We've had three requests this year for the same thing, so I want our own answer: a long, level, motorised linear axis on its own floor stand, with one carriage to carry a customer's tool or camera past a row of stations. We'd build about 20 a year, each to order for a single customer. It's a premium product, but customers compare quotes, so spend only where it shows in the work.

The carriage needs at least 8.5 m of stroke at full speed. It carries 20 kg, with the centre of mass up to 100 mm above the mounting face, at 2 m/s and 10 m/s², two shifts a day. It should return to a position within 0.1 mm along the axis, and the mounting face should stay level within 1 mm over the run, 0.95 to 1.2 m above the floor. If the control fails, running into the end at full speed mustn't break anything. Upkeep should be a grease gun now and then, nothing to re-tension. Screws and dust dropped from above mustn't land on the track.

The typical site is a dry, fenced cell on an upper floor, 15 to 35 °C, in a strip 12 m long and 0.8 m deep. The whole machine may weigh 900 kg at most. The floor is out by up to 15 mm. Nothing rigid longer than 4.5 m gets into the building. People set up from behind the machine and need an emergency stop within 3 m wherever they stand. The customer's cabinet gives us a 560 V DC bus with about 1 kW for this axis, plus 24 V and fieldbus.

# The design

**1. What moves, and what it asks**

The payload is 20 kg. I allow 12 kg for the carriage and, over most of the stroke, at most 3.6 kg for the moving part of its cables, so 35.6 kg. At 10 m/s² that takes 356 N, plus about 70 N of friction (an estimate): 426 N speeding up and 286 N braking. Short moves back to back average √((426² + 286²)/2) = 363 N. That is the continuous load to design for. At the near end almost all of the moving cables travel with the carriage, 4.7 kg; there the peak is 437 N and the average 374 N.

**2. A drive that doesn't stretch over 10 m**

- A 40 mm screw this long whirls at about 100 rpm. At 40 mm lead, 2 m/s needs 3,000 rpm.
- A steel-cord belt (about 2 MN per unit strain, two 10 m spans) winds up 70 / (2 × 2,000,000 / 10,000) = 0.18 mm from friction alone, and needs re-tensioning.
- A rack would do the speed, but brings backlash and open teeth to grease.

I choose an iron-core linear motor: 366 N continuous, 800 N peak. A short coil unit rides on the carriage over 27 magnet tracks of 384 mm. A magnetic tape on the base's rear wall is read to 1 µm, so position is measured at the carriage.

**3. Length: four stand sections, three base lengths**

Three 2.5 m sections would give about 7.3 m of stroke, and five would overrun the 12 m strip. Four make a 10 m stand. The base is 10.5 m long, overhanging 250 mm at each end. Two base lengths of 5.25 m wouldn't enter the building, so it comes as 3,600, 3,300 and 3,600 mm, with each joint over a support. Rail joints lie at least 360 mm from base joints, so the rails bridge them.

**4. Rails and magnet pull**

The coil pulls toward the track with 1,640 N, even unpowered. With 32 kg on top, each of four size 20 ball blocks carries (1,640 + 314) / 4 = 490 N. In a 6.6 kN end impact the payload sees 6,600 / 35.6 = 185 m/s², which adds 20 × 185 × 0.148 / 0.19 / 2 = 1.4 kN a block. The blocks are rated 17.8 kN. The 20 mm aluminium deck bends about 0.006 mm under the magnet pull, against a 0.8 mm air gap.

**5. Base and supports: 1 mm of level, 900 kg**

The base is an extruded 6063 trough of about 4,310 mm² section, 122 kg in all. In steel it would weigh 355 kg and take the machine past 900 kg.

Supports every 3.3 m would be cheaper. Even with the ends held rigid, the loaded carriage would then sag just over 1 mm between them. Seven stations, at most 1,687 mm apart with 385 mm saddles, leave 1,302 mm clear. Taken as simply supported, and the base without the lips on its walls, the carriage sags 314 × 1,302³ / (48 × 69,000 × 560,000) = 0.37 mm and the weight of base, rails and magnets adds 0.20 mm.

Levelling has two stages. M16 feet can shorten 25 mm for the floor, and studs under each saddle do the fine setting.

**6. Aluminium on steel**

The base grows 0.0000115 × 10,500 = 0.12 mm/K more than the stand, or 2.4 mm over the temperature range. Clamped everywhere, it would bow. Two spring dowels pin it to the middle saddle. Elsewhere it slides on acetal sheets under toe clamps sprung to 555 N.

**7. Stopping at the ends**

From 2 m/s, peak thrust stops the carriage in 35.6 × 2² / 2 / 800 = 0.089 m. The limit switches trip 130 mm before the buffers, which leaves 20 ms to react. Beyond them the carriage may only creep.

In a runaway, two hydraulic absorbers at each end take 272 J. Full speed with the motor still pushing brings 71 + 800 × 0.025 = 91 J; 2.5 m/s brings 131 J. Rubber would give much of that energy back.

**8. Cover**

Bellows for this stroke would cost travel at both ends. A fixed 0.2 mm stainless strip runs through the carriage over two acetal shoes. Disc springs hold 1,250 N in it, so it needs no re-tensioning. The side slots stay open; seen from above, a lip on each side wall of the base narrows them to 3 mm.

**9. Cables**

With the servo drive in the cabinet, motor and encoder cables would run the whole length. I put it on the carriage, so only two cables move: 11 mm for the DC bus and earth, 9 mm for 24 V, fieldbus and safe torque off.

The chain's fixed end is near mid-stroke, which halves its length to 5.4 m. It lies in a tray on the stand, in front of the base. A ramp lifts the upper run onto the lower one.

**Making, at 20 a year**

- Stand: 60.3 mm square S235 tube, sawn, drilled, welded into flat side frames and powder coated. Cross tubes are screwed between them, so no large welding jig is needed. Three of the front frames also get a welded plate for a stop box.
- Base: one extrusion die for three lengths. Coat first, then grind rail seats and shoulders in one clamping, then drill.
- Saddles, carriage, end plates and toe clamps: milled 6061, anodised.
- Tray, guides, tow plate and drive bracket: laser-cut and folded. Five identical trays have slots that suit every cross tube.
- Strip: rolled from coil. Shoes: milled acetal. Ramp rails and slide sheets: laser-cut acetal.
- Bought: rails, blocks, motor, drive, encoder, absorbers, chain, feet, connectors, stop boxes.

**Assembly and service**

1. Screw the sections together, bolt them end to end and level the feet.
2. Fit support plates, studs and saddles; bring the saddles into one plane.
3. Lay the middle base on its dowels, push on the outer lengths, align each joint with a straightedge, then splice and clamp.
4. Screw down the rails, then all magnet tracks but the first. Fit the encoder tape and the switches.
5. Run the carriage on clear of the magnets, tighten its rear blocks, then lay the first track.
6. Fit ends and absorbers. Tension the cover, then give the studs their last setting, because the cover's pull bends the base ends.
7. Fit tray, chain, drive, cables and earth leads.

The blocks are greased from nipples in the carriage's sides, with the cover on.

**Check against the brief**

- Stroke: met, 9.76 m between limit switches. Speeding up and braking take 0.2 m each, which leaves 9.36 m at full speed.
- 20 kg at 2 m/s and 10 m/s²: met on thrust, 437 N of 800 N. Non-stop short moves use 363 N of the 366 N continuous over most of the stroke. At the near end they need 374 N, so there the duty is missed without pauses of about 5% of the time; friction to be tested. The carriage must lose 0.8 kg (√(359² + 70²) = 366 N), with tow plate and drive bracket in aluminium if they prove stiff enough. That leaves no margin, so the carriage is to be weighed; if it or the friction proves higher, a stronger coil unit is needed.
- Two shifts a day: met for the ball blocks. At 0.6 kN each, speeding up included, they last (17.8 / 0.6)³ × 50 = 1.3 million km, against at most 115 km a day.
- Return within 0.1 mm: to be tested at a steady temperature. The tape grows with the base, so positions near the ends shift by about 4,880 × 0.000023 = 0.11 mm/K. From 15 to 35 °C the target is missed unless the controller corrects for temperature. So the base must carry temperature sensors for it, whose number, places and leads are to be worked out; an error of 0.5 K leaves 0.06 mm. The base's growth per kelvin is to be measured too, as the steel rails hold it back: taken 10% wrong, it adds 0.11 mm over 10 K.
- Level within 1 mm: about 0.7 mm calculated at a steady temperature, with 0.1 mm for the stand. The steel rails also bend the aluminium base as it warms or cools, most in the end spans. That and the setting of the saddles share the 0.3 mm left, which isn't shown to be enough: the bending is to be worked out before release, then tested from 15 to 35 °C.
- Face height: met, 1,085 mm (950 to 1,200 mm).
- End impact: absorbers met. In a runaway at 2.5 m/s the middle station's four studs see 1,650 × 32 / 244 = 220 MPa if no other station helps, close to the 240 MPa yield of plain rod, so the studs are class 8.8 (640 MPa). The same force acts 0.153 m above the axes of the two cross tubes there and twists their rear ends, which are nearer to it than the front ones, with up to 6,600 × 0.153 / 2 × 275 / 500 = 278 N m each. A 5 mm end pin alone shears at 17,540 / 2 × 0.02 = 175 N m, and the 2.5 mm tube wall it bears on yields well before that, so the rest falls to the friction under the end screws. Both are to be tested. The tubes' ends miss the need: each needs a bolted bracket to its side frame, worked out for the full 278 N m.
- Upkeep: met for greasing, and nothing needs re-tensioning. Wear of the shoes and the chain is to be tested.
- Cover: met for rails and magnets, against what falls straight down. With a narrower strip and plain side walls, a gap of 10 mm would let small screws drop into the gutters beside the rails. The strip is 176 mm wide and each side wall has a lip, low enough to pass under the rib that locates the front blocks, which leaves 3 mm; they can't overlap, as the carriage's arms stop the one and its ball blocks the other. Dust and the smallest screws can still drop into the gutters. The 2 mm that each has to the carriage is to be tested, also with screws lying on the lips.
- Strip: met, 10.6 m by 0.74 m in 12 m by 0.8 m.
- Mass: I aimed at 745 kg, but the pieces add up to about 830 kg. That is 70 kg under the limit of 900 kg, without the brackets still to come; to be weighed.
- Delivery: met for rigid pieces, longest 3.96 m of 4.5 m. The cover strip must travel coiled.
- Floor: met, 25 mm of adjustment for 15 mm.
- Emergency stops: met, 2.5 m at most along the machine, behind and in front, so within 3 m for anyone up to 1.6 m away from it. The three at the rear can't be reached safely from the front, so three more hang there between the legs. On the face of the front tube they would make the machine 712 + 92 = 804 mm deep, too much for the 0.8 m strip. Set back under the tube, they stand out 32 mm.
- Supply: 560 V met by the drive's rating; 24 V and fieldbus reach it through the chain. The peak is 437 × 2 = 874 W before losses; to be tested against 1 kW. That leaves 126 W for losses, which are to be worked out before release, and the customer asked what peak the bus allows.
- Cost: not costed.

Two more points stay open. The chain's 55 mm radius is only five diameters of the larger cable, so both cables need a grade rated for that over two shifts a day, or the chain a larger radius. The drive and its cables stand about 300 mm above the mounting face at the front, so across the axis tools can overhang only to the rear. Each customer must be asked whether their stations allow that; if not, the drive must move.

**A middle station too weak for a runaway**

The model below doesn't yet have the brackets for this station, the temperature sensors on the base or the lighter carriage. All of them hold up its release.

design.py (build123d, millimetres) builds the pieces and their assembly, and ends with product, the parts list, where each made piece names the folder of its shop programs. Part 1 of 3:

FILE: design.py
"""Long-stroke linear motor axis on a sectional steel stand.

Places are given as (along, back, up): along the stand from its near end, back from its front face, up from the floor.
Pieces of the module have x along it, y back from its centre line and z up from its underside.
"""

import math
from functools import cache
from itertools import accumulate, pairwise
from typing import NamedTuple

from build123d import *


INCH = 25.4
DOWN, UP, FRONT, BACK, NEAR, FAR = (0, 0, -1), (0, 0, 1), (0, -1, 0), (0, 1, 0), (-1, 0, 0), (1, 0, 0)
STANDING, HANGING = (Align.CENTER, Align.CENTER, Align.MIN), (Align.CENTER, Align.CENTER, Align.MAX)
SIDES = (-1, 1)

# Metric fasteners. Socket cap screws are class 12.9; those on the carriage, the rails and the stations get thread locker.
PITCH = {3: 0.5, 4: 0.7, 5: 0.8, 6: 1, 8: 1.25, 10: 1.5, 12: 1.75, 16: 2, 25: 1.5}
CLEAR = {3: 3.4, 4: 4.5, 5: 5.5, 6: 6.6, 8: 9, 10: 11, 12: 13.5, 16: 17.5}
CAP_HEAD = {3: (5.5, 2.5), 4: (7, 3), 5: (8.5, 4), 6: (10, 5), 8: (13, 6), 10: (16, 8), 12: (18, 10)}  # diameter, key
BUTTON_HEAD = {4: (7.6, 2.2, 2.5), 5: (9.5, 2.75, 3), 6: (10.5, 3.3, 4)}  # diameter, height, key
SUNK_HEAD = {5: (11.2, 3)}  # diameter, key
WASHER = {3: (3.2, 7, 0.5), 6: (6.4, 12, 1.6), 8: (8.4, 16, 1.6), 10: (10.5, 20, 2), 12: (13, 24, 2.5)}  # bore, outside, thickness
RIVET_NUT = {4: (6, 6.9, 0.5, 10.5, 4.5, 4.7), 5: (7, 7.9, 0.6, 12.5, 5.5, 5.6), 8: (11, 12, 0.6, 17, 8, 9)}  # hole, head, its thickness, length, thread length, neck bore
SPRING_PIN_WALL = {5: 1, 6: 1.2}
DOWEL_D, DOWEL_L = 6, 20  # shut in between two blind holes
DOWEL_PLAY = 0.3  # in an end face a dowel is m6 in H7, and pilots the next piece with this play

# Stock sheet and plate
SHEET_TRAY, SHEET, FLAT, PLATE, BAR, FOOT_PLATE_T = 1.9, 3.04, 4.76, 9.53, 12.7, 15.88

# Stand
SECTIONS, BAYS = 4, 3
SECTION_L, STAND_W, STAND_H, STAND_UP = 2500, 620, 750, 100
TUBE, TUBE_R = 2.375 * INCH, 5  # the stock size nearest to 60 square
TUBE_WALL = 2.5
STAND_L, STAND_TOP = SECTIONS * SECTION_L, STAND_UP + STAND_H
LONG_TUBE_L, LEG_L, CROSS_L = SECTION_L - 2 * SHEET, STAND_H - 2 * TUBE, STAND_W - 2 * TUBE
NODES = [(k / BAYS - 0.5) * (SECTION_L - TUBE) for k in range(BAYS + 1)]  # legs, from the section's middle
SECTION_MIDS = [(k + 0.5) * SECTION_L for k in range(SECTIONS)]
FRAME_BACKS, TUBE_UPS = (TUBE / 2, STAND_W - TUBE / 2), (STAND_UP + TUBE / 2, STAND_TOP - TUBE / 2)
SECTION_BOLT_PITCH, TOP_SCREW_Y = 200, 225
SLEEVE_L, NODE_SLEEVE, SECTION_SLEEVE = 58.5, (0.625 * INCH, 2.4, 16.5), (0.75 * INCH, 2.8, 19.5)  # diameter, wall, hole
SLEEVE_PROUD = SLEEVE_L + TUBE_WALL - TUBE  # a screw clamps the tube's far wall through its sleeve
# The sleeves set the torque: node screws M10 35 N m, section bolts M12 55 N m
NODE_PIN_D, NODE_PIN_L, NODE_PIN_OUT, NODE_PIN_Z = 5, 20, 5, -20  # it clocks a cross tube about its screw
FOOT_PLATE, FOOT_IN = 110, 80
FOOT_D, FOOT_PAD_H, FOOT_BELL_H, FOOT_HEX_H = 110, 10, 42, 9

# Levelling stations
STATION_COUNT, ANCHOR_STATION = 7, 3  # one on every second cross tube; the base is dowelled to the middle one and slides on the others
CROSS_ALONGS = [mid + x for mid in SECTION_MIDS for x in NODES]
STATIONS = [*(CROSS_ALONGS[k] for k in (0, 2, 5)), STAND_L / 2, *(CROSS_ALONGS[k] for k in (10, 13, 15))]
SUPPORT_L, SUPPORT_W = 400, 240
CLAMP_OUT, CLAMP_Y = 52, 46  # the M8 clamp screws, from the cross tube's side; 25 N m
SUPPORT_SLOTS, SUPPORT_SLOT_L, SUPPORT_SLOT_W = [CLAMP_OUT + k * TUBE / 2 for k in range(3)], 145, 10
CLEAT_L, CLEAT_W, CLEAT_H, CLEAT_T = 116, 2.5 * INCH, 2 * INCH, 0.3125 * INCH  # flush with the tube's top, so the screws clamp solid steel
STUD_X, STUD_END_X, STUD_Y, STUD_L, STUD_SHORT = 170, 110, 95, 170, 2
SADDLE_L, SADDLE_W, SADDLE_T = 385, 270, 25
TOE_L, TOE_W, TOE_H, TOE_NOSE, TOE_HEEL, TOE_SCREW_Y, TOE_CHAMFER = 340, 22, 14, 5, 5, 9, 1
TOE_PLAY, TOE_RELIEF, TOE_POCKET, TOE_SHOULDER = 0.1, 0.5, (16.5, 2.4), (8, 20)
SLIDE_T, ANCHOR_DOWEL_Y = 1, 87  # under 555 N a toe screw, the base slides at 0.35 kN a station as it grows with heat

# Base
MODULE_BACK, MODULE_UP = 335, 973
SADDLE_UP = MODULE_UP - SLIDE_T - SADDLE_T
BASE_LENGTHS = (3600, 3300, 3600)  # joints over the third and fifth saddle
BASE_L = sum(BASE_LENGTHS)
BASE_ENDS = list(accumulate(BASE_LENGTHS, initial=(STAND_L - BASE_L) / 2))
BASE_W, WALL_H, WALL_T = 210, 52, 10
SIDE = BASE_W / 2
FLOOR_T, TRACK_SEAT, TRACK_SEAT_W, LEDGE_H, LEDGE_W, GUTTER_H, SHOULDER_H, RELIEF = 13, 14, 78, 24, 27, 20, 3.5, 0.7
KERB_Y, KERB_W, KERB_TOP, KERB_LEAD = 40.3, 3, 17, 1  # the magnet tracks slide to their places between two kerbs
LIP_Y, LIP_TOP, LIP_T = 91, 49, 3  # on each side wall, 3 mm outside the cover's edge; it passes beside the ball blocks and under the carriage's rib
GROOVE_Z, GROOVE_H, GROOVE_DEEP = 8, 7, 6
T_SLOT_Z, T_SLOT_OPEN, T_SLOT_W, T_SLOT_LIP, T_SLOT_DEEP = 26, 5.2, 9, 1.8, 6.3  # profile slot 5
TAPE_Z, TAPE_W, TAPE_T, TAPE_SEAT, TAPE_PLAY = 42, 10, 1.7, 1, 1
SPLICE_L, SPLICE_W, SPLICE_Y, SPLICE_SCREWS = 160, 9.5, 85.75, (-65, -25, 25, 65)  # bars and screws go down between shoulder and lip
END_SCREWS = [(side * y, z) for side in SIDES for y, z in ((40, 7), (85, 13))]
END_WALL_SCREWS = [(side * (SIDE - (WALL_T + TAPE_SEAT) / 2), 45) for side in SIDES]  # they take the buffers' moment
END_DOWELS = [(side * 62, 12) for side in SIDES]

# Size 20 profile rails and their blocks (ISO 12090-1)
RAIL_Y, RAIL_W, RAIL_H, RAIL_WAIST, RAIL_PITCH = 67, 20, 17.5, 14.6, 60
RAIL_LONG, RAIL_SHORT = 3960, 2580
BLOCK_H, BLOCK_GAP, BLOCK_W, BLOCK_L, BLOCK_STEEL_L, BLOCK_HOLES, BLOCK_X = 30, 4.6, 44, 77.5, 50.5, (36, 32), 95
PORT_X, PORT_D, PORT_RING, PORT_SEAT, NIPPLE_Z = 32, 3, 1.5, 1.2, 61  # each block is greased through its top port, from the carriage's side

# Iron-core linear motor
TRACK_COUNT, TRACK_L, TRACK_W, TRACK_H, YOKE_T, MAGNET_W, TRACK_HOLES = 27, 384, 80, 10, 5, 60, (96, 70)
TRACK_SHIFT = 12  # of its holes, so that a track turned round takes no screw
TRACK_MIDS = [STAND_L / 2 + (k - TRACK_COUNT // 2) * TRACK_L for k in range(TRACK_COUNT)]
AIR_GAP, COIL_L, COIL_W, COIL_HOLES = 0.8, 224, 86, (56, 40)
COIL_BACK = 2

# Carriage
CARRIAGE_AT, CARRIAGE_L, ARM_W, ARM_TOP = 560, 300, 15, 112
DECK_Z = LEDGE_H + BLOCK_H
DECK_T, RIB_W, RIB_H = 20, 4, 3
DECK_TOP, ARM_Y = DECK_Z + DECK_T, SIDE - ARM_W / 2
TOOL_HOLES, TOOL_DOWEL_X = (15, 45, 75, 110), 135
SHOE_X, SHOE_L, SHOE_W, SHOE_R, SHOE_SCREW_Y = 56, 28, 140, 8, 40

# The motor and encoder leads cross the deck under the cover, in open slots that take them with their plugs on
LEAD_D, LEAD_X, LEAD_Y, LEAD_Z, ENCODER_D, ENCODER_X = 7, 97, 10, 35, 5, 88
LEAD_SLOT_X, LEAD_SLOT_W, LEAD_NOTCH = 93, 18, (32, 40, 8.5)
NYLON_W, NYLON_T, NYLON_LEG = 10, 1.2, 8  # P-clips; the leg reaches from the lead's side to the screw

# Ends and cover
END_T, END_H, END_TOP_W, END_SHOULDER = 16, 106, 172, ((SIDE, 72), (94, 90))
# A pair of shock absorbers takes 272 J. The loaded carriage brings 91 J from 2 m/s under peak thrust, and 131 J, at 6.6 kN, from 2.5 m/s
BUFFER_Y, BUFFER_Z, BUFFER_D, BUFFER_OUT, BUFFER_STROKE, BUFFER_ROD, BUFFER_CAP = 62, 64, 25, 90, 25, 8, (18, 8)
BUFFER_PLATE_W, BUFFER_PLATE_H, BUFFER_PLATE_T, BUFFER_SCREWS = 200, 56, 16, (34, 38)
SPACER_W, SPACER_T = 52, 12
BUFFER_L = SPACER_T + END_T + BUFFER_OUT - BUFFER_STROKE - BUFFER_CAP[1]
COVER_Z, COVER_T, COVER_FLAT, COVER_LIP, COVER_ANGLE, COVER_R = 104, 0.2, 148, 10.7, 25, 10
TENSION_L, TENSION_W, TENSION_H, TENSION_PITCH, TENSION_Z = 30, COVER_FLAT, 16, 33, 97.5
TENSION_GAP, TENSION_SPRING, COVER_PULL = 4, 6.1, 1250  # with their heads flush, five screws pull 250 N each through disc springs
COVER_L = BASE_L - 2 * TENSION_GAP
TRAVEL = (BASE_ENDS[0] + BUFFER_OUT + CARRIAGE_L / 2 - CARRIAGE_AT, BASE_ENDS[-1] - BUFFER_OUT - CARRIAGE_L / 2 - CARRIAGE_AT)

# Encoder and switches, on the rear wall
HEAD_X, HEAD_L, HEAD_W, HEAD_H, HEAD_GAP = 90, 36, 16, 18, 0.25  # the gap is set with a shim
ANGLE, ANGLE_T, ANGLE_Z, SIDE_SCREW_Z, SIDE_SCREW_PITCH = INCH, INCH / 8, 53, 68, 20
VANE_X, VANE_L, VANE_T, VANE_OUT, VANE_ZS, VANE_SCREW_PITCH = -25, 180, SHEET_TRAY, 15, (27, 58, 76), 100
SWITCH_L, SWITCH_H, SWITCH_FLANGE, SWITCH_OUT, SWITCH_PITCH, SWITCH_SLOT = 26, 13, 3, 24, 19, 5
# From 2 m/s the motor stops the loaded carriage in 89 mm, which leaves 20 ms to react. Past a limit it may only creep, and the vane stays in the beam
SPEED, OVERTRAVEL, HOME = 2000, 130, 250
SWITCHES = (CARRIAGE_AT + TRAVEL[0] + OVERTRAVEL + VANE_X - VANE_L / 2, HOME, CARRIAGE_AT + TRAVEL[1] - OVERTRAVEL + VANE_X + VANE_L / 2)

# Tray and cable chain
TRAY_COUNT, TRAY_L, TRAY_GAP, TRAY_BACK, TRAY_H = 5, 2060, 1, 100, 50
TRAY_W, TRAY_LIP, TRAY_R, TRAY_SCREW_Y, TRAY_SLOTS, TRAY_SLOT_L = 113, 20, 4, 77, (-813, -437, 0, 437, 813), 90
TRAY_FLOOR, TRAY_START = STAND_TOP + SHEET_TRAY, (STAND_L - TRAY_COUNT * TRAY_L + TRAY_GAP) / 2
TRAY_MIDS = [STAND_L / 2 + (k - TRAY_COUNT // 2) * TRAY_L for k in range(TRAY_COUNT)]
GUIDE_Y, GUIDE_FOOT, GUIDE_LOW, GUIDE_HIGH, GUIDE_RISE_L = 64, 21, 20, 70, 600  # the chain's unbroken rear wall, with the fixed cables behind it
WEAR_AT, WEAR_T = 1000, 0.8  # the tape on which the chain slides in the near half
TRIM_BACK, TRIM_W, TRIM_DEEP, TRIM_T = 196, 21, 10, 1.2
LINKS, LINK_PITCH, LINK_H, LINK_PIN, CHAIN_R = 149, 36, 34, 9, 55
LINK_W, LINK_T, LINK_PLAY, LINK_BAR, CHAIN_BACK = 56, 2.8, 0.1, (14, 3), 134
CHAIN_SAG_R, LINK_BACK_BEND = 7600, 0.5  # the chain carries itself on stops in its links: the radius of its sag, and the most that a stop gives
ANCHOR_H, HANGER_H, ANCHOR_L, ANCHOR_FOOT, ANCHOR_SCREW = 18, 24, 44, (24, 6), (32, 12)
CHAIN_FIXED = (5160, TRAY_FLOOR + ANCHOR_H)
POWER_D, SIGNAL_D, SENSOR_LEAD_D, STOP_LEAD_D = 11, 9, 4, 6
LANES = ((POWER_D, 10), (SIGNAL_D, -10))  # diameter, place across the chain
TRAY_LANES = (190.5, 202)  # behind the guide
GRIP_AT, GRIP_X, GRIP_L, GRIP_HALF = 4910, 77, 24, 9  # one cord grip on the tray, one under the tow plate
WINDOW_AT, WINDOW_L, WINDOW_H = 4620, 220, 2 * GRIP_HALF  # the cables pass through the guide and under the ramp
RAMP_AT, RAMP_L, RAMP_T, RAMP_SLOPE_L, RAMP_SCREW_X, RAMP_DECK = 3980, 1100, 15, 1000, 280, 9  # two rails lift the upper run onto the lower
RAMP_H, RAMP_Y = ANCHOR_H + LINK_H / 2, (LINK_W - RAMP_T) / 2
TOW_X = 135
CHAIN_MOVING = (CARRIAGE_AT + TOW_X, MODULE_UP + ARM_TOP - HANGER_H)
CHAIN_HINGES = [*range(0, 8, 2), *range(8, 16), *range(16, LINKS, 2)]
ROLL_R = (CHAIN_MOVING[1] - CHAIN_FIXED[1]) / 2  # as it rolls, the turn opens to the height of the moving end

# What rides on the carriage's front side, clear of the tool face
TOW_T, TOW_NECK, TOW_SKIRT_XS, TOW_SKIRT_H, TOW_SCREW_XS, TOW_SCREW_Z, SHELF_Y = FLAT, -145, (-110, 75), 56, (-55, 0, 55), 66, -136.5
FLANGE_XS, FLANGE_Y, FLANGE_H = (-135, -40), -168, 65
COUPLINGS = ((-62, 36, 28), (-106, 28, 55))  # power and signal: x, height over the arm, slope
COUPLING_D, COUPLING_HALF, COUPLING_SHIFT = 25, 50, 28
CLIP_W, CLIP_T, CLIP_LINER, CLIP_SCREW_X = 15, 1, 1.8, 22
CLIP_AXIS = COUPLING_D / 2 + CLIP_LINER + CLIP_T
POST_X, POST_D, POST_H, POST_STUD, POST_RELIEF, POST_TIE_Z = -90, 0.375 * INCH, 124, 14, (4.6, 2), 100
BRACKET_T, BRACKET_R, BRACKET_W, BRACKET_H, BRACKET_TOE, BRACKET_HEEL, BRACKET_SCREW_X = INCH / 4, 9, 60, 206, 16, 20, 15
DRIVE_X, DRIVE_L, DRIVE_W, DRIVE_H, DRIVE_Z, DRIVE_HOLES, DRIVE_PLUG_X = -45, 60, 40, 130, 84, (30, 90), 14
PLUG_BODY, PLUG_DEEP, PLUG_EAR, PLUG_SCREW_Y = (20, 16, 16), 8, (8, 4), -12
KEYS = {"bus": (12, 12), "motor": (14, 10), "control": (16, 8), "encoder": (18, 6)}  # no plug enters another's socket
SPARE_XS, SPARE_ZS, SPARE_PITCH, SPARE_CLIP_X = (-140, 45), (21, 66), 8, 20  # the encoder lead's spare turns, clipped to the drive bracket

# On the rear top tube
STOP_X, STOP_SCREW = 850, (27, 20)
STOPS = (SECTION_MIDS[0] - STOP_X, SECTION_MIDS[2] - STOP_X, SECTION_MIDS[3] + STOP_X)
STOP_BOX, STOP_BASE_H, STOP_H, STOP_WALL = 68, 27, 53, 2.5
STOP_LAP, FRONT_STOP_UP = 33, STAND_TOP - TUBE - STOP_BOX / 2 - 3  # three more hang under the front top tube, on plates welded to its back
PANEL_ENDS, PANEL_SCREWS, PANEL_H, PANEL_DROP, PANEL_OUT, SOCKET_Y = (625, 1025), (680, 960), 72, 48, 66, 42
KEEPER, KEEPERS = (20, 24, 10), range(1750, STAND_L, 800)  # cable clips
SMALL_SOCKETS, LARGE_SOCKETS = (645, 683, 721, 759, 797), (843, 898)
SMALL_SOCKET_L, LARGE_SOCKET_L, GLAND_DEEP, SOCKET_NECK, SMALL_MOUTH, LARGE_MOUTH = 30, 55, 8, 13, 9, 14

# Protective earth. Coated faces are masked bare under each lug and strap
EARTH_D, EARTH_POSTS, EARTH_KEEPERS, BASE_BOND, TRAY_BOND_X = 4, (940, 963, 986, 1009), (290, 450), (945, 87), 65
LUG_T, LUG_TUBE, LUG_PALM, LUG_REACH = 1.7, 4.8, {5: 8.5, 8: 14}, {5: 15.75, 8: 21}
STRAP_T, TRAY_STRAP_L = 1.5, 60


class Holes(NamedTuple):
    """Like holes: their mouths, the way they run, and the diameter or thread size with its depth."""

    name: str
    spots: list
    way: tuple
    d: float
    depth: float
    kind: str = "drilled"
    blind: bool = False
    bore: tuple = (0, 0)
    sink: float = 0

    @property
    def pilot(self):
        """Diameter and depth of the drilling before a tap or reamer."""
        if self.kind == "tapped":
            return math.ceil(round((self.d - PITCH[self.d]) * 10, 3)) / 10, self.depth + 3 * PITCH[self.d] * self.blind
        return self.d - 0.1 * (self.kind == "reamed"), self.depth


def grid(pitches, counts=(2, 2), centre=(0, 0)):
    return [(centre[0] + (i - (counts[0] - 1) / 2) * pitches[0], centre[1] + (j - (counts[1] - 1) / 2) * pitches[1]) for i in range(counts[0]) for j in range(counts[1])]


def rivet_holes(name, spots, way, thread):
    """Holes in a tube's wall, countersunk so that the rivet nuts' heads lie flush."""
    hole, head, head_t = RIVET_NUT[thread][:3]
    return Holes(name, spots, way, hole, TUBE_WALL, sink=round(head + 2 * head_t, 1))


def mouths(holes):
    return [Plane(spot, z_dir=-Vector(holes.way)).location for spot in holes.spots]


def drill(*patterns):
    """Cuts hole patterns into the part that is being built."""
    for holes in patterns:
        with Locations(*mouths(holes)):
            Cylinder(holes.d / 2, holes.depth, align=HANGING, mode=Mode.SUBTRACT)
            if holes.pilot[1] > holes.depth:
                Cylinder(holes.pilot[0] / 2, holes.pilot[1], align=HANGING, mode=Mode.SUBTRACT)
            if holes.bore[0]:
                Cylinder(holes.bore[0] / 2, holes.bore[1], align=HANGING, mode=Mode.SUBTRACT)
            if holes.sink:
                Cone(holes.d / 2, holes.sink / 2, (holes.sink - holes.d) / 2, align=HANGING, mode=Mode.SUBTRACT)


def folded(line, thickness, radius=None):
    """The section of a sheet that lies left of a square-cornered line; the inside radius is one thickness unless given."""
    radius = radius or thickness
    ways = [(Vector(b) - Vector(a)).normalized() for a, b in pairwise(line)]
    lefts = [Vector(-way.Y, way.X) * thickness for way in ways]
    other = [Vector(p) + left for p, left in zip(line, [lefts[0], *(a + b for a, b in pairwise(lefts)), lefts[-1]])]
    with BuildSketch() as section:
        Polygon(*line, *other[::-1], align=None)
        for corner, across, (before, after) in zip(line[1:], other[1:], pairwise(ways)):
            inner, outer = (across, corner) if before.cross(after).Z > 0 else (corner, across)
            fillet(section.vertices().sort_by_distance(inner)[0], radius)
            fillet(section.vertices().sort_by_distance(outer)[0], radius + thickness)
    return section.sketch


# ---------------------------------------------------------------- Stand

NODE_HOLES = Holes("node screws", [(x, -TUBE / 2, 0) for x in NODES], BACK, CLEAR[10], TUBE)
NODE_SLEEVE_HOLES = NODE_HOLES._replace(name="node sleeves", d=NODE_SLEEVE[2], depth=TUBE_WALL)
REAR_SLEEVE_HOLES = NODE_SLEEVE_HOLES._replace(spots=[(x, TUBE / 2, 0) for x in NODES], way=FRONT)
PIN_HOLES = Holes("node pins", [(x, TUBE / 2, NODE_PIN_Z) for x in NODES], FRONT, NODE_PIN_D + 0.1, TUBE_WALL)
REAR_PIN_HOLES = PIN_HOLES._replace(spots=[(x, -TUBE / 2, NODE_PIN_Z) for x in NODES], way=BACK)
VENT_HOLES = Holes("leg vents", [(x, 0, -TUBE / 2) for x in NODES], UP, 5, TUBE_WALL)
STOP_HOLES = rivet_holes("stop buttons", [(end * STOP_X + side * STOP_SCREW[0], TUBE / 2, side * STOP_SCREW[1]) for end in SIDES for side in SIDES], FRONT, 4)
PANEL_HOLES = rivet_holes("connector plate", [(x - SECTION_L / 2, TUBE / 2, 0) for x in PANEL_SCREWS], FRONT, 5)
BOLT_HOLES = Holes("section bolts", [(-TUBE / 2, side * SECTION_BOLT_PITCH / 2, 0) for side in SIDES], FAR, CLEAR[12], TUBE)
BOLT_SLEEVE_HOLES = BOLT_HOLES._replace(name="section sleeves", d=SECTION_SLEEVE[2], depth=TUBE_WALL)
TOP_HOLES = rivet_holes("earthing points", [(0, side * TOP_SCREW_Y, TUBE / 2) for side in SIDES], DOWN, 8)
TRAY_HOLES = rivet_holes("tray screw, either way round", [(0, side * (STAND_W / 2 - TRAY_BACK - TRAY_SCREW_Y), TUBE / 2) for side in SIDES], DOWN, 5)
NUT_PLATE_HOLES = (Holes("node screw", [(0, 0, BAR)], DOWN, 10, BAR, "tapped"), Holes("node pin", [(0, NODE_PIN_Z, BAR)], DOWN, NODE_PIN_D, BAR))
CORNER_FOOT_THREAD = Holes("foot stem", [(FOOT_IN - FOOT_PLATE / 2, FOOT_IN - FOOT_PLATE / 2, FOOT_PLATE_T)], DOWN, 16, FOOT_PLATE_T, "tapped")
MIDDLE_FOOT_THREAD = CORNER_FOOT_THREAD._replace(spots=[(0, FOOT_IN - FOOT_PLATE / 2, FOOT_PLATE_T)])


def tube_section():
    with BuildSketch() as section:
        RectangleRounded(TUBE, TUBE, TUBE_R)
        RectangleRounded(TUBE - 2 * TUBE_WALL, TUBE - 2 * TUBE_WALL, TUBE_R - TUBE_WALL, mode=Mode.SUBTRACT)
    return section.sketch


def make_long_tube():
    with BuildPart() as tube:
        extrude(Plane.YZ * tube_section(), LONG_TUBE_L / 2, both=True)
        drill(NODE_HOLES, NODE_SLEEVE_HOLES, PIN_HOLES, VENT_HOLES)
    return tube.part


def make_rear_top_tube():
    with BuildPart() as tube:
        extrude(Plane.YZ * tube_section(), LONG_TUBE_L / 2, both=True)
        drill(NODE_HOLES, REAR_SLEEVE_HOLES, REAR_PIN_HOLES, VENT_HOLES, STOP_HOLES, PANEL_HOLES)
    return tube.part


def make_leg():
    with BuildPart() as leg:
        extrude(tube_section(), LEG_L)
    return leg.part


def make_tube_cap():
    with BuildPart() as cap:
        with BuildSketch():
            RectangleRounded(TUBE, TUBE, TUBE_R)
        extrude(amount=SHEET)
    return cap.part


def foot_plate(thread):
    with BuildPart() as plate:
        with BuildSketch():
            RectangleRounded(FOOT_PLATE, FOOT_PLATE, TUBE_R)
        extrude(amount=FOOT_PLATE_T)
        drill(thread)
    return plate.part


def make_corner_foot_plate():
    return foot_plate(CORNER_FOOT_THREAD)


def make_middle_foot_plate():
    return foot_plate(MIDDLE_FOOT_THREAD)


def make_cross_tube():
    with BuildPart() as tube:
        extrude(Plane.XZ * tube_section(), CROSS_L / 2 - BAR, both=True)
        drill(BOLT_HOLES, BOLT_SLEEVE_HOLES, TOP_HOLES, TRAY_HOLES)
    return tube.part


def make_nut_plate():
    with BuildPart() as plate:  # welded on each end of a cross tube
        with BuildSketch():
            RectangleRounded(TUBE, TUBE, TUBE_R)
        extrude(amount=BAR)
        drill(*NUT_PLATE_HOLES)
    return plate.part


def spring_pin(d, length):
    with BuildPart() as pin:  # ISO 8752
        Cylinder(d / 2, length, align=HANGING)
        chamfer(pin.edges().filter_by(GeomType.CIRCLE), 0.5)
        Hole(d / 2 - SPRING_PIN_WALL[d])
        Box(d, 0.6, length, align=(Align.MAX, Align.CENTER, Align.MAX), mode=Mode.SUBTRACT)
    return pin.part


def make_node_pin():
    return spring_pin(NODE_PIN_D, NODE_PIN_L)


def sleeve(d, wall):
    with BuildPart() as tube:
        Cylinder(d / 2, SLEEVE_L, align=HANGING)
        Hole(d / 2 - wall)
    return tube.part


def make_node_sleeve():
    return sleeve(*NODE_SLEEVE[:2])


def make_section_sleeve():
    return sleeve(*SECTION_SLEEVE[:2])


def make_levelling_foot():
    rim = FOOT_D / 2 - 1
    with BuildPart() as foot:
        with BuildSketch(Plane.XZ):
            with BuildLine():
                Polyline((16, FOOT_BELL_H), (8, FOOT_BELL_H), (8, STAND_UP + 3), (7, STAND_UP + 4), (0, STAND_UP + 4), (0, FOOT_PAD_H), (rim, FOOT_PAD_H), (rim, FOOT_PAD_H + 6))
                RadiusArc((rim, FOOT_PAD_H + 6), (16, FOOT_BELL_H), -90)
            make_face()
        revolve(axis=Axis.Z)
        with BuildSketch(Plane.XY.offset(FOOT_BELL_H)):
            RegularPolygon(12, 6, major_radius=False)
        extrude(amount=FOOT_HEX_H)
    return foot.part


def make_foot_pad():
    with BuildPart() as pad:
        Cylinder(FOOT_D / 2, FOOT_PAD_H, align=STANDING)
        chamfer(pad.edges().filter_by(GeomType.CIRCLE), 0.8)
    return pad.part


def make_earth_strap(length, width, eye):
    with BuildPart() as strap:
        with BuildSketch():
            SlotCenterToCenter(length, width)
            with GridLocations(length, 0, 2, 1):
                Circle(eye / 2, mode=Mode.SUBTRACT)
        extrude(amount=STRAP_T)
    return strap.part


def make_lug(d):
    with BuildPart() as lug:
        with BuildSketch():
            Circle(LUG_PALM[d] / 2)
            Rectangle(LUG_REACH[d] - 6, LUG_TUBE, align=(Align.MIN, Align.CENTER))
            Circle(0.53 * d, mode=Mode.SUBTRACT)
        extrude(amount=LUG_T)
        with BuildSketch(Plane.YZ.offset(LUG_REACH[d])):  # the barrel, crimped on its wire
            with Locations((0, LUG_TUBE / 2)):
                RectangleRounded(LUG_TUBE, LUG_TUBE, 2)
        extrude(amount=-7)
    return lug.part


# ---------------------------------------------------------------- Levelling stations

STUD_SPOTS = [(x, side * STUD_Y) for x in (-STUD_X, -STUD_END_X, STUD_X) for side in SIDES]
CLAMP_THREADS = Holes("clamp screws", [(side * CLAMP_Y, CLAMP_OUT, 0) for side in SIDES], UP, 8, CLEAT_T, "tapped")
TOE_THREADS = Holes("toe clamps", [(0, side * (SIDE + TOE_SCREW_Y), SADDLE_T) for side in SIDES], DOWN, 6, 14, "tapped", blind=True)
ANCHOR_DOWEL_HOLES = Holes("anchor dowels", [(0, side * ANCHOR_DOWEL_Y, SADDLE_T) for side in SIDES], DOWN, DOWEL_D, DOWEL_L / 2 + 0.5, "reamed", blind=True)
SADDLE_HOLES = (Holes("studs", [(x, y, SADDLE_T) for x, y in STUD_SPOTS], DOWN, 16, SADDLE_T, "tapped"), TOE_THREADS, ANCHOR_DOWEL_HOLES)
TOE_HOLE = Holes("shoulder screw", [(0, TOE_SCREW_Y, TOE_H)], DOWN, TOE_SHOULDER[0] + 0.1, TOE_H, bore=TOE_POCKET)
TOE_SPRING = TOE_SHOULDER[1] - SLIDE_T - TOE_H + TOE_POCKET[1] - WASHER[8][2]
TOE_OUTLINE = [(-TOE_NOSE, GROOVE_Z), (TOE_PLAY, GROOVE_Z), (TOE_PLAY, TOE_RELIEF), (TOE_W - TOE_HEEL, TOE_RELIEF), (TOE_W - TOE_HEEL, 0), (TOE_W, 0), (TOE_W, TOE_H), (-TOE_NOSE, TOE_H)]


def make_support_plate():
    with BuildPart() as plate:
        with BuildSketch():
            RectangleRounded(SUPPORT_L, SUPPORT_W, 5)
            with Locations(*[(side * x, 0) for side in SIDES for x in SUPPORT_SLOTS]):
                SlotOverall(SUPPORT_SLOT_L, SUPPORT_SLOT_W, rotation=90, mode=Mode.SUBTRACT)
            with Locations(*STUD_SPOTS):
                Circle(CLEAR[16] / 2, mode=Mode.SUBTRACT)
        extrude(amount=PLATE)
    return plate.part


def make_cleat():
    with BuildPart() as cleat:
        with BuildSketch(Plane.YZ):
            Rectangle(CLEAT_W, CLEAT_T, align=Align.MIN)
            Rectangle(CLEAT_T, CLEAT_H, align=Align.MIN)
        extrude(amount=CLEAT_L / 2, both=True)
        drill(CLAMP_THREADS)
    return cleat.part


def make_saddle():
    with BuildPart() as saddle:
        with BuildSketch():
            RectangleRounded(SADDLE_L, SADDLE_W, 3)
        extrude(amount=SADDLE_T)
        drill(*SADDLE_HOLES)
    return saddle.part


def make_slide_sheet():
    with BuildPart() as sheet:
        with BuildSketch():
            RectangleRounded(TOE_L, BASE_W + 2 * TOE_W, 1)
            for holes, d in ((TOE_THREADS, CLEAR[8]), (ANCHOR_DOWEL_HOLES, CLEAR[6])):
                with Locations(*[(x, y) for x, y, _ in holes.spots]):
                    Circle(d / 2, mode=Mode.SUBTRACT)
        extrude(amount=SLIDE_T)
    return sheet.part


def make_anchor_dowel():
    return spring_pin(DOWEL_D, DOWEL_L)  # it springs to the pitch of its holes, and holds the thrust without play


def make_toe_clamp():
    with BuildPart() as clamp:
        with BuildSketch(Plane.YZ):
            Polygon(*TOE_OUTLINE, align=None)
        extrude(amount=TOE_L / 2, both=True)
        chamfer(clamp.edges().filter_by(Axis.X).group_by(Axis.Z)[-1], TOE_CHAMFER)
        drill(TOE_HOLE)
    return clamp.part


# ---------------------------------------------------------------- Base, guides and motor

SPLICE_HOLES = Holes("splice screws", [(x, 0, FLAT) for x in SPLICE_SCREWS], DOWN, CLEAR[5], FLAT)
TRACK_SCREW_HOLES = Holes("track screws", [(x, y, YOKE_T) for x, y in grid(TRACK_HOLES, (4, 2), (TRACK_SHIFT, 0))], DOWN, CLEAR[4], YOKE_T)
BLOCK_THREADS = Holes("block screws", [(x, y, BLOCK_H) for x, y in grid(BLOCK_HOLES)], DOWN, 5, 6, "tapped")
COIL_THREADS = Holes("coil screws", [(x, y, DECK_Z) for x, y in grid(COIL_HOLES, (4, 2))], DOWN, 5, 7, "tapped")


def base_outline(stock=0.0):
    """The trough's section, with stock on the faces that are ground. Each rail has a datum shoulder; both are ground in one clamping."""
    groove = [(SIDE + stock, -stock), (SIDE + stock, GROOVE_Z), (SIDE - GROOVE_DEEP, GROOVE_Z), (SIDE - GROOVE_DEEP, GROOVE_Z + GROOVE_H), (SIDE, GROOVE_Z + GROOVE_H)]
    slot = [(SIDE, T_SLOT_OPEN / 2), (SIDE - T_SLOT_LIP, T_SLOT_OPEN / 2), (SIDE - T_SLOT_LIP, T_SLOT_W / 2), (SIDE - T_SLOT_DEEP, T_SLOT_W / 2)]
    tape = [(SIDE, (TAPE_W + TAPE_PLAY) / 2), (SIDE - TAPE_SEAT + stock, (TAPE_W + TAPE_PLAY) / 2)]
    rear_wall = [(y, z + side * half) for z, points in ((T_SLOT_Z, slot), (TAPE_Z, tape)) for side in SIDES for y, half in points[::-side]]
    outer, inner, datum = RAIL_Y + LEDGE_W / 2, RAIL_Y - LEDGE_W / 2, RAIL_Y + RAIL_W / 2
    lip = [(SIDE - WALL_T, LIP_TOP), (LIP_Y, LIP_TOP), (LIP_Y, LIP_TOP - LIP_T), (SIDE - WALL_T, LIP_TOP - LIP_T)]
    crest = [(SIDE, WALL_H - 2), (SIDE - 2, WALL_H), (SIDE - WALL_T, WALL_H), *lip, (SIDE - WALL_T, GUTTER_H), (outer, GUTTER_H)]
    relief = [(datum + RELIEF, LEDGE_H + RELIEF), (datum + RELIEF, LEDGE_H - RELIEF), (datum - 2 * RELIEF, LEDGE_H - RELIEF), (datum - 2 * RELIEF, LEDGE_H + stock)]
    shoulder = [(outer, LEDGE_H + SHOULDER_H), (datum - stock, LEDGE_H + SHOULDER_H), (datum - stock, LEDGE_H + RELIEF), *relief]
    kerb = [(KERB_Y + KERB_W, FLOOR_T), (KERB_Y + KERB_W, KERB_TOP), (KERB_Y + KERB_LEAD, KERB_TOP), (KERB_Y, KERB_TOP - KERB_LEAD), (KERB_Y, FLOOR_T)]
    floor = [(inner, LEDGE_H + stock), (inner, FLOOR_T), *kerb, (TRACK_SEAT_W / 2, FLOOR_T), (TRACK_SEAT_W / 2, TRACK_SEAT + stock)]
    return groove + rear_wall + crest + shoulder + floor + [(-y, z) for y, z in (groove + crest + shoulder + floor)[::-1]]


def base_holes(k):
    """The holes of the k-th base length, which starts at x = 0."""
    start, length = BASE_ENDS[k], BASE_LENGTHS[k]
    rails = [(x, y, LEDGE_H) for x, y in grid((RAIL_PITCH, 2 * RAIL_Y), (length // RAIL_PITCH, 2), (length / 2, 0))]
    tracks = [(mid + x - start, y, TRACK_SEAT) for mid in TRACK_MIDS for x, y, _ in TRACK_SCREW_HOLES.spots]
    splices = [(joint + x - start, side * SPLICE_Y, GUTTER_H) for joint in BASE_ENDS[1:-1] for x in SPLICE_SCREWS for side in SIDES]
    patterns = [Holes("rails", rails, DOWN, 5, 13, "tapped", blind=True),
                Holes("magnet tracks", [p for p in tracks if 0 < p[0] < length], DOWN, 4, 8.5, "tapped", blind=True),
                Holes("splice bars", [p for p in splices if 0 < p[0] < length], DOWN, 5, 13, "tapped", blind=True)]
    if k == 0:
        patterns.append(Holes("earth lead", [(BASE_BOND[0] - start, BASE_BOND[1], 0)], UP, 5, 12, "tapped", blind=True))
    if k == 1:
        patterns.append(ANCHOR_DOWEL_HOLES._replace(spots=[(STATIONS[ANCHOR_STATION] - start, side * ANCHOR_DOWEL_Y, 0) for side in SIDES], way=UP))
    for x, way in ((0, FAR), (length, NEAR)):
        outer_end = start + x in (BASE_ENDS[0], BASE_ENDS[-1])
        dowels = Holes("dowels", [(x, y, z) for y, z in END_DOWELS], way, DOWEL_D, DOWEL_L / 2 + 1, "reamed", blind=True)
        patterns.append(dowels if outer_end or k == 1 else dowels._replace(d=DOWEL_D + DOWEL_PLAY, kind="drilled"))
        if outer_end:
            patterns.append(Holes("end plate", [(x, y, z) for y, z in END_SCREWS], way, 5, 16, "tapped", blind=True))
            patterns.append(Holes("end plate, walls", [(x, y, z) for y, z in END_WALL_SCREWS], way, 4, 16, "tapped", blind=True))
    return patterns


def base_length(k):
    with BuildPart() as base:
        with BuildSketch(Plane.YZ):
            Polygon(*base_outline(), align=None)
        extrude(amount=BASE_LENGTHS[k])
        drill(*base_holes(k))
    return base.part


def make_near_base():
    return base_length(0)


def make_middle_base():
    return base_length(1)


def make_far_base():
    return base_length(2)


def make_splice_bar():
    with BuildPart() as bar:
        with BuildSketch():
            RectangleRounded(SPLICE_L, SPLICE_W, 2)
        extrude(amount=FLAT)
        drill(SPLICE_HOLES)
    return bar.part


def rail_section(play=0.0):
    w, waist, h = RAIL_W / 2 + play, RAIL_WAIST / 2 + play, RAIL_H
    half = [(w, -play), (w, h * 0.45), (waist, h * 0.58), (waist, h * 0.68), (w, h * 0.8), (w, h * 0.95 + play), (w - h * 0.05, h + play)]
    with BuildSketch(Plane.YZ) as section:
        Polygon(*half, *[(-y, z) for y, z in half[::-1]], align=None)
    return section.sketch


def rail_holes(length):
    return Holes("rail screws", [(x, y, RAIL_H) for x, y in grid((RAIL_PITCH, 0), (length // RAIL_PITCH, 1), (length / 2, 0))], DOWN, 6, RAIL_H, bore=(9.5, 8.5))


def rail_length(length):
    with BuildPart() as rail:
        extrude(rail_section(), length)
        chamfer(rail.faces().filter_by(Axis.X).edges(), 0.3)
        drill(rail_holes(length))
    return rail.part


def make_long_rail():
    return rail_length(RAIL_LONG)


def make_short_rail():
    return rail_length(RAIL_SHORT)


def make_ball_block():
    with BuildPart() as block:
        with Locations((0, 0, BLOCK_GAP)):
            Box(BLOCK_STEEL_L, BLOCK_W, BLOCK_H - BLOCK_GAP, align=STANDING)
            chamfer(block.edges().filter_by(Axis.X).group_by(Axis.Z)[-1], 0.6)
            Box(BLOCK_L, BLOCK_W - 1.3, BLOCK_H - BLOCK_GAP - 1.3, align=STANDING)  # return caps with their wipers
        extrude(rail_section(0.15), BLOCK_L / 2, both=True, mode=Mode.SUBTRACT)
        with Locations((PORT_X, 0, BLOCK_H)):  # top grease port, with the seat of its O-ring
            Cylinder(5, 2, align=HANGING)
            CounterBoreHole(PORT_D / 2, PORT_D / 2 + PORT_RING + 0.2, PORT_SEAT, 5)
        drill(BLOCK_THREADS)
    return block.part


def make_port_ring():
    with BuildPart() as ring:
        Torus((PORT_D + PORT_RING) / 2, PORT_RING / 2)
    return ring.part


def make_grease_nipple():
    with BuildPart() as nipple:  # DIN 71412 A, M6
        with BuildSketch(Plane.XZ):
            Polygon((0, -5.5), (3, -5.5), (3, 3), (2.45, 4.4), (2.45, 5.8), (3.25, 6.8), (3.25, 7.9), (1.6, 10.5), (0, 10.5), align=None)
        revolve(axis=Axis.Z)
        with BuildSketch():
            RegularPolygon(3.5, 6, major_radius=False, rotation=30)
        extrude(amount=3)
    return nipple.part


def make_magnet_track():
    with BuildPart() as track:
        Box(TRACK_L - 0.2, TRACK_W, YOKE_T, align=STANDING)
        Box(TRACK_L - 0.2, MAGNET_W, TRACK_H, align=STANDING)  # magnets under a stainless cover
        chamfer(track.edges().group_by(Axis.Z)[-1], 0.8)
        drill(TRACK_SCREW_HOLES)
    return track.part


def make_coil_unit():
    under = TRACK_SEAT + TRACK_H + AIR_GAP
    with BuildPart() as coil:
        with Locations((0, 0, under)):
            Box(COIL_L, COIL_W, DECK_Z - under - COIL_BACK, align=STANDING)  # potted windings
            chamfer(coil.edges().filter_by(Axis.Z), 3)
            Box(COIL_L - 16, MAGNET_W, DECK_Z - under, align=STANDING)  # the core's back, which seats on the carriage
        drill(COIL_THREADS)
    return coil.part


# ---------------------------------------------------------------- Carriage

BLOCK_SPOTS = grid((2 * BLOCK_X, 2 * RAIL_Y))
DECK_HOLES = Holes("blocks and coil unit", [(x, y, DECK_TOP) for x, y in [p for spot in BLOCK_SPOTS for p in grid(BLOCK_HOLES, centre=spot)] + grid(COIL_HOLES, (4, 2))],
                   DOWN, CLEAR[5], DECK_T, bore=(10, 9))
NIPPLE_THREADS = [Holes("grease nipples", [(end * (BLOCK_X + PORT_X), side * SIDE, NIPPLE_Z) for end in SIDES], (0, -side, 0), 6, 8, "tapped", blind=True) for side in SIDES]
TOW_THREADS = Holes("tow plate", [(x, -SIDE, TOW_SCREW_Z) for x in TOW_SCREW_XS], BACK, 6, 14, "tapped", blind=True)
DECK_CLIPS = [(ENCODER_D, Location((ENCODER_X, side * RAIL_Y, DECK_TOP), (0, 0, 180))) for side in SIDES] + [(LEAD_D, Pos(LEAD_X, -RAIL_Y, DECK_TOP))]
DECK_CLIP_THREADS = Holes("lead clips", [tuple((seat * Pos(d / 2 + NYLON_LEG, 0, 0)).position) for d, seat in DECK_CLIPS], DOWN, 4, 8.5, "tapped", blind=True)
CARRIAGE_HOLES = (DECK_HOLES, DECK_CLIP_THREADS, TOW_THREADS, *NIPPLE_THREADS,
                  *[Holes("grease ways", h.spots, h.way, h.pilot[0], SIDE - RAIL_Y + PORT_D / 2, blind=True) for h in NIPPLE_THREADS],
                  Holes("grease ports", [(x, y, DECK_Z) for x, y in grid((2 * (BLOCK_X + PORT_X), 2 * RAIL_Y))], UP, PORT_D, NIPPLE_Z - DECK_Z, blind=True),
                  Holes("glide shoes", [(x, y, DECK_TOP) for x, y in grid((2 * SHOE_X, 2 * SHOE_SCREW_Y))], DOWN, 5, 12, "tapped", blind=True),
                  Holes("tool face", [(end * x, side * ARM_Y, ARM_TOP) for side in SIDES for end in SIDES for x in TOOL_HOLES], DOWN, 6, 16, "tapped", blind=True),
                  Holes("tool dowels", [(end * TOOL_DOWEL_X, ARM_Y, ARM_TOP) for end in SIDES], DOWN, DOWEL_D, 10, "reamed", blind=True),
                  Holes("vane and read head", [(x + side * pitch / 2, SIDE, SIDE_SCREW_Z) for x, pitch in ((VANE_X, VANE_SCREW_PITCH), (HEAD_X, SIDE_SCREW_PITCH)) for side in SIDES],
                        FRONT, 4, 11, "tapped", blind=True))
SHOE_H = COVER_Z - DECK_TOP - 0.1
SHOE_HOLES = Holes("shoe screws", [(0, side * SHOE_SCREW_Y, SHOE_H) for side in SIDES], DOWN, CLEAR[5], SHOE_H, bore=(10, SHOE_H - 20))
HEAD_THREADS = Holes("head screws", [(side * (HEAD_L / 2 - 4), HEAD_W - 3, 0) for side in SIDES], DOWN, 3, 7, "tapped")
HEAD_BRACKET_HOLES = (Holes("carriage screws", [(side * SIDE_SCREW_PITCH / 2, ANGLE_T, SIDE_SCREW_Z - ANGLE_Z) for side in SIDES], FRONT, CLEAR[4], ANGLE_T),
                      Holes("head screws", [(x, y, ANGLE_T) for x, y, _ in HEAD_THREADS.spots], DOWN, 4, ANGLE_T))  # wide, to set the head's gap
VANE_LINE = [(0, VANE_ZS[2]), (0, VANE_ZS[1]), (VANE_OUT, VANE_ZS[1]), (VANE_OUT, VANE_ZS[0])]
VANE_HOLES = Holes("vane screws", [(side * VANE_SCREW_PITCH / 2, VANE_T, SIDE_SCREW_Z) for side in SIDES], FRONT, CLEAR[4], VANE_T)


def carriage_outline():
    with BuildSketch(Plane.XY.offset(DECK_Z)) as outline:
        RectangleRounded(CARRIAGE_L, BASE_W, 2)
    return outline.sketch


def lead_notch():
    with BuildSketch(Plane.XY.offset(DECK_Z)) as notch:
        with Locations((CARRIAGE_L / 2, 0)):
            RectangleRounded(2 * LEAD_NOTCH[0], *LEAD_NOTCH[1:])
    return notch.sketch


def make_carriage():
    with BuildPart() as carriage:
        extrude(carriage_outline(), ARM_TOP - DECK_Z)
        with Locations((0, 0, DECK_TOP)):  # the cover runs between the arms
            Box(CARRIAGE_L, BASE_W - 2 * ARM_W, ARM_TOP, align=STANDING, mode=Mode.SUBTRACT)
        with Locations((LEAD_SLOT_X, 0, DECK_TOP)):
            Box(LEAD_SLOT_W, BASE_W, ARM_TOP, align=STANDING, mode=Mode.SUBTRACT)
        extrude(lead_notch(), DECK_T, mode=Mode.SUBTRACT)
        with Locations((0, -RAIL_Y - (BLOCK_W + RIB_W) / 2, DECK_Z)):  # datum for the front blocks
            Box(CARRIAGE_L, RIB_W, RIB_H, align=HANGING)
        drill(*CARRIAGE_HOLES)
    return carriage.part


def make_glide_shoe():
    with BuildPart() as shoe:
        Box(SHOE_L, SHOE_W, SHOE_H, align=STANDING)
        fillet(shoe.edges().filter_by(Axis.Y).group_by(Axis.Z)[-1], SHOE_R)
        drill(SHOE_HOLES)
    return shoe.part


def make_head_bracket():
    with BuildPart() as bracket:
        with BuildSketch(Plane.YZ):
            Rectangle(ANGLE, ANGLE_T, align=Align.MIN)
            Rectangle(ANGLE_T, ANGLE, align=Align.MIN)
        extrude(amount=HEAD_L / 2, both=True)
        drill(*HEAD_BRACKET_HOLES)
    return bracket.part


def make_read_head():
    with BuildPart() as head:
        with Locations((0, TAPE_T - TAPE_SEAT + HEAD_GAP + HEAD_W / 2, 0)):
            Box(HEAD_L, HEAD_W, HEAD_H, align=HANGING)
        chamfer(head.edges().filter_by(Axis.Z), 1)
        drill(HEAD_THREADS)
    return head.part


def make_scale_tape():
    with BuildPart() as tape:
        Box(BASE_L - 2 * BUFFER_OUT, TAPE_T, TAPE_W)
    return tape.part


def make_switch_vane():
    with BuildPart() as vane:
        extrude(Plane.YZ * folded(VANE_LINE, VANE_T), VANE_L / 2, both=True)
        drill(VANE_HOLES)
    return vane.part


SWITCH_HOLES = Holes("switch screws", [(side * SWITCH_PITCH / 2, SWITCH_FLANGE, 0) for side in SIDES], FRONT, CLEAR[3], SWITCH_FLANGE)


def make_photo_sensor():
    with BuildPart() as sensor:
        Box(SWITCH_L, SWITCH_FLANGE, SWITCH_H, align=(Align.CENTER, Align.MIN, Align.CENTER))
        Box(9, SWITCH_OUT, SWITCH_H, align=(Align.CENTER, Align.MIN, Align.CENTER))
        with Locations((0, VANE_OUT + VANE_T / 2, -1.5)):
            Box(SWITCH_L, SWITCH_SLOT, SWITCH_H, align=STANDING, mode=Mode.SUBTRACT)
        drill(SWITCH_HOLES)
    return sensor.part


def make_slot_nut():
    half = [(2.7, -3.7), (4, -2.4), (4, 0), (2.4, 0), (2.4, 0.8)]
    with BuildPart() as slot_nut:
        with BuildSketch(Plane.YZ.offset(-4)):
            Polygon(*half, *[(-y, z) for y, z in half[::-1]], align=None)
        extrude(amount=11.5)
        with Locations((5.9, 0, -3.5)):
            Sphere(1)  # sprung ball
        Cylinder(1.5, 10, mode=Mode.SUBTRACT)
    return slot_nut.part


# ---------------------------------------------------------------- Ends and cover

BUFFER_SCREW_SPOTS = [p for side in SIDES for p in grid(BUFFER_SCREWS, centre=(side * BUFFER_Y, BUFFER_Z))]
TENSION_SPOTS = grid((TENSION_PITCH, 0), (5, 1), (0, TENSION_Z))
END_BASE_HOLES = Holes("base screws", [(-END_T, y, z) for y, z in END_SCREWS], FAR, CLEAR[5], END_T, bore=(10, 5))
END_WALL_HOLES = Holes("wall screws", [(-END_T, y, z) for y, z in END_WALL_SCREWS], FAR, CLEAR[4], END_T, bore=(7.5, 4))
END_TENSION_HOLES = END_BASE_HOLES._replace(name="tension screws", spots=[(-END_T, y, z) for y, z in TENSION_SPOTS], bore=(10.5, 5 + TENSION_SPRING))
END_EARTH_HOLES = Holes("earth screws", [(-END_T, side * 10, 28) for side in SIDES], FAR, 4, 10, "tapped", blind=True)
END_PLATE_HOLES = (END_BASE_HOLES, END_WALL_HOLES, END_TENSION_HOLES, END_EARTH_HOLES,
                   Holes("buffer plate", [(-END_T, y, z) for y, z in BUFFER_SCREW_SPOTS], FAR, 5, END_T, "tapped"),
                   Holes("buffers", [(-END_T, side * BUFFER_Y, BUFFER_Z) for side in SIDES], FAR, BUFFER_D, END_T, "tapped"),
                   Holes("dowels", [(0, y, z) for y, z in END_DOWELS], NEAR, DOWEL_D + DOWEL_PLAY, DOWEL_L / 2 + 0.5, blind=True))
SPACER_HOLES = (Holes("screws", [(-SPACER_T, y, z) for y, z in grid(BUFFER_SCREWS)], FAR, CLEAR[5], SPACER_T),
                Holes("buffer", [(-SPACER_T, 0, 0)], FAR, BUFFER_D + 1, SPACER_T))

BUFFER_PLATE_HOLES = (Holes("screws", [(-BUFFER_PLATE_T, y, z - BUFFER_Z) for y, z in BUFFER_SCREW_SPOTS], FAR, CLEAR[5], BUFFER_PLATE_T, bore=(10, 5)),
                      Holes("key to the buffers", [(-BUFFER_PLATE_T, side * BUFFER_Y, 0) for side in SIDES], FAR, 8, BUFFER_PLATE_T))
COVER_SCREW_SPOTS = grid((0, TENSION_PITCH), (1, 4), (TENSION_L / 2, 0))
TENSION_BAR_HOLES = (Holes("cover screws", [(x, y, 0) for x, y in COVER_SCREW_SPOTS], DOWN, 5, TENSION_H, "tapped"),
                     Holes("tension screws", [(0, y, z - COVER_Z) for y, z in TENSION_SPOTS], FAR, 5, 16, "tapped", blind=True))
COVER_CLAMP_HOLES = Holes("cover screws", [(x, y, FLAT) for x, y in COVER_SCREW_SPOTS], DOWN, CLEAR[5], FLAT, sink=SUNK_HEAD[5][0])
COVER_HOLES = Holes("cover screws", [(end, y, COVER_T) for x, y in COVER_SCREW_SPOTS for end in (x, COVER_L - x)], DOWN, CLEAR[5], COVER_T)


def make_end_plate():
    half = [(SIDE, 0), *END_SHOULDER, (END_TOP_W / 2, END_SHOULDER[1][1]), (END_TOP_W / 2, END_H)]
    with BuildPart() as plate:
        with BuildSketch(Plane.YZ) as outline:
            Polygon(*half, *[(-y, z) for y, z in half[::-1]], align=None)
            fillet([outline.vertices().sort_by_distance((side * half[-2][0], half[-2][1], 0))[0] for side in SIDES], 7)
            fillet(outline.vertices().group_by(Axis.Y)[-1], 3)
            with Locations(*[(side * SIDE, GROOVE_Z + GROOVE_H / 2) for side in SIDES]):  # the clamp grooves run out here
                SlotOverall(2 * GROOVE_DEEP, GROOVE_H, mode=Mode.SUBTRACT)
        extrude(amount=-END_T)
        drill(*END_PLATE_HOLES)
    return plate.part


def make_buffer_spacer():
    with BuildPart() as spacer:
        with BuildSketch(Plane.YZ):
            RectangleRounded(SPACER_W, BUFFER_PLATE_H, 3)
        extrude(amount=-SPACER_T)
        drill(*SPACER_HOLES)
    return spacer.part


def make_buffer_plate():
    with BuildPart() as plate:
        with BuildSketch(Plane.YZ):
            RectangleRounded(BUFFER_PLATE_W, BUFFER_PLATE_H, 3)
        extrude(amount=-BUFFER_PLATE_T)
        drill(*BUFFER_PLATE_HOLES)
    return plate.part


def make_buffer():
    with BuildPart() as buffer:  # M25 x 1.5; its back bears on the buffer plate
        Cylinder(BUFFER_D / 2, BUFFER_L, align=STANDING)
        chamfer(buffer.edges().filter_by(GeomType.CIRCLE), 1)
        with Locations((0, 0, BUFFER_L)):
            Hole(BUFFER_ROD / 2, 2 * BUFFER_STROKE)
        with BuildSketch():
            RegularPolygon(2.5, 6, major_radius=False)
        extrude(amount=5, mode=Mode.SUBTRACT)
    return buffer.part


def make_buffer_plunger():
    with BuildPart() as plunger:
        Cylinder(BUFFER_ROD / 2, 2 * BUFFER_STROKE)
        with Locations((0, 0, BUFFER_STROKE)):
            Cylinder(BUFFER_CAP[0] / 2, BUFFER_CAP[1], align=STANDING)
        chamfer(plunger.edges().sort_by(Axis.Z)[-1], 1)
    return plunger.part


def make_tension_bar():
    with BuildPart() as bar:
        with BuildSketch():
            RectangleRounded(TENSION_L, TENSION_W, 2, align=(Align.MIN, Align.CENTER))
        extrude(amount=-TENSION_H)
        drill(*TENSION_BAR_HOLES)
    return bar.part


def make_cover_clamp():
    with BuildPart() as clamp:
        with BuildSketch():
            with Locations((TENSION_L / 2, 0)):
                RectangleRounded(TENSION_L - 2, TENSION_W, 2)
        extrude(amount=FLAT)
        drill(COVER_CLAMP_HOLES)
    return clamp.part


def make_cover_strip():
    # Round-edged strip. It lies on the shoes and sags 29 mm at most; the end stations take the 107 N m of its pull. Drawn straight
    with BuildPart() as strip:
        with BuildSketch(Plane.YZ):
            with BuildLine():
                Line((0, 0), (COVER_FLAT / 2, 0))
                bend = JernArc((COVER_FLAT / 2, 0), (1, 0), COVER_R, -COVER_ANGLE)
                PolarLine(bend @ 1, COVER_LIP, -COVER_ANGLE)
                offset(amount=COVER_T, side=Side.LEFT)
            make_face()
            mirror(about=Plane.YZ)
        extrude(amount=COVER_L, dir=FAR)
        drill(COVER_HOLES)
    return strip.part


# ---------------------------------------------------------------- Tray, chain and what rides on the carriage

ANCHOR_THREADS = Holes("bracket screws", [(-ANCHOR_SCREW[0], side * ANCHOR_SCREW[1], -ANCHOR_H) for side in SIDES], UP, 5, ANCHOR_FOOT[1], "tapped")
HANGER_THREADS = ANCHOR_THREADS._replace(spots=[(x, y, -HANGER_H) for x, y, _ in ANCHOR_THREADS.spots])
GRIP_HOLES = Holes("grip screws", [(0, side * RAMP_Y, 0) for side in SIDES], DOWN, CLEAR[5], GRIP_HALF)
RAMP_HOLES = Holes("ramp screws", [(RAMP_SCREW_X, 0, RAMP_T / 2), (GRIP_AT - RAMP_AT, WINDOW_H, RAMP_T / 2)], BACK, 5, 11.5, "tapped", blind=True)
TRAY_LINE = [(0, TRAY_H), (0, 0), (TRAY_W, 0), (TRAY_W, TRAY_LIP)]
TRAY_HALF = (TRAY_L - TRAY_GAP) / 2
TOW_LINE = [(FLANGE_Y, FLANGE_H), (FLANGE_Y, 0), (-SIDE - TOW_T, 0), (-SIDE - TOW_T, -TOW_SKIRT_H)]
TOW_SKIRT_HOLES = Holes("carriage screws", [(x, y - TOW_T, z - ARM_TOP) for x, y, z in TOW_THREADS.spots], BACK, CLEAR[6], TOW_T)
TOW_SHELF_HOLES = Holes("post and drive bracket", [(x, SHELF_Y, TOW_T) for x in (POST_X, DRIVE_X - BRACKET_SCREW_X, DRIVE_X + BRACKET_SCREW_X)], DOWN, CLEAR[6], TOW_T)
TOW_CHAIN_HOLES = Holes("chain screws", [(TOW_X + x, CHAIN_BACK - MODULE_BACK + y, TOW_T) for x, y, _ in ANCHOR_THREADS.spots], DOWN, CLEAR[5], TOW_T)
TOW_GRIP_HOLES = TOW_CHAIN_HOLES._replace(name="grip screws", spots=[(GRIP_X, CHAIN_BACK - MODULE_BACK + y, TOW_T) for _, y, _ in GRIP_HOLES.spots])
CLIP_SEATS = [Pos(x, FLANGE_Y, z) * Rot(90, 0, 90 - slope + 180 * k) for k, (x, z, slope) in enumerate(COUPLINGS)]
CLIP_HOLES = Holes("clip screws", [tuple((seat * Pos(CLIP_SCREW_X, 0, 0)).position) for seat in CLIP_SEATS], BACK, CLEAR[6], TOW_T)
BRACKET_LINE = [(-BRACKET_TOE, 0), (BRACKET_HEEL + BRACKET_T, 0), (BRACKET_HEEL + BRACKET_T, BRACKET_H)]
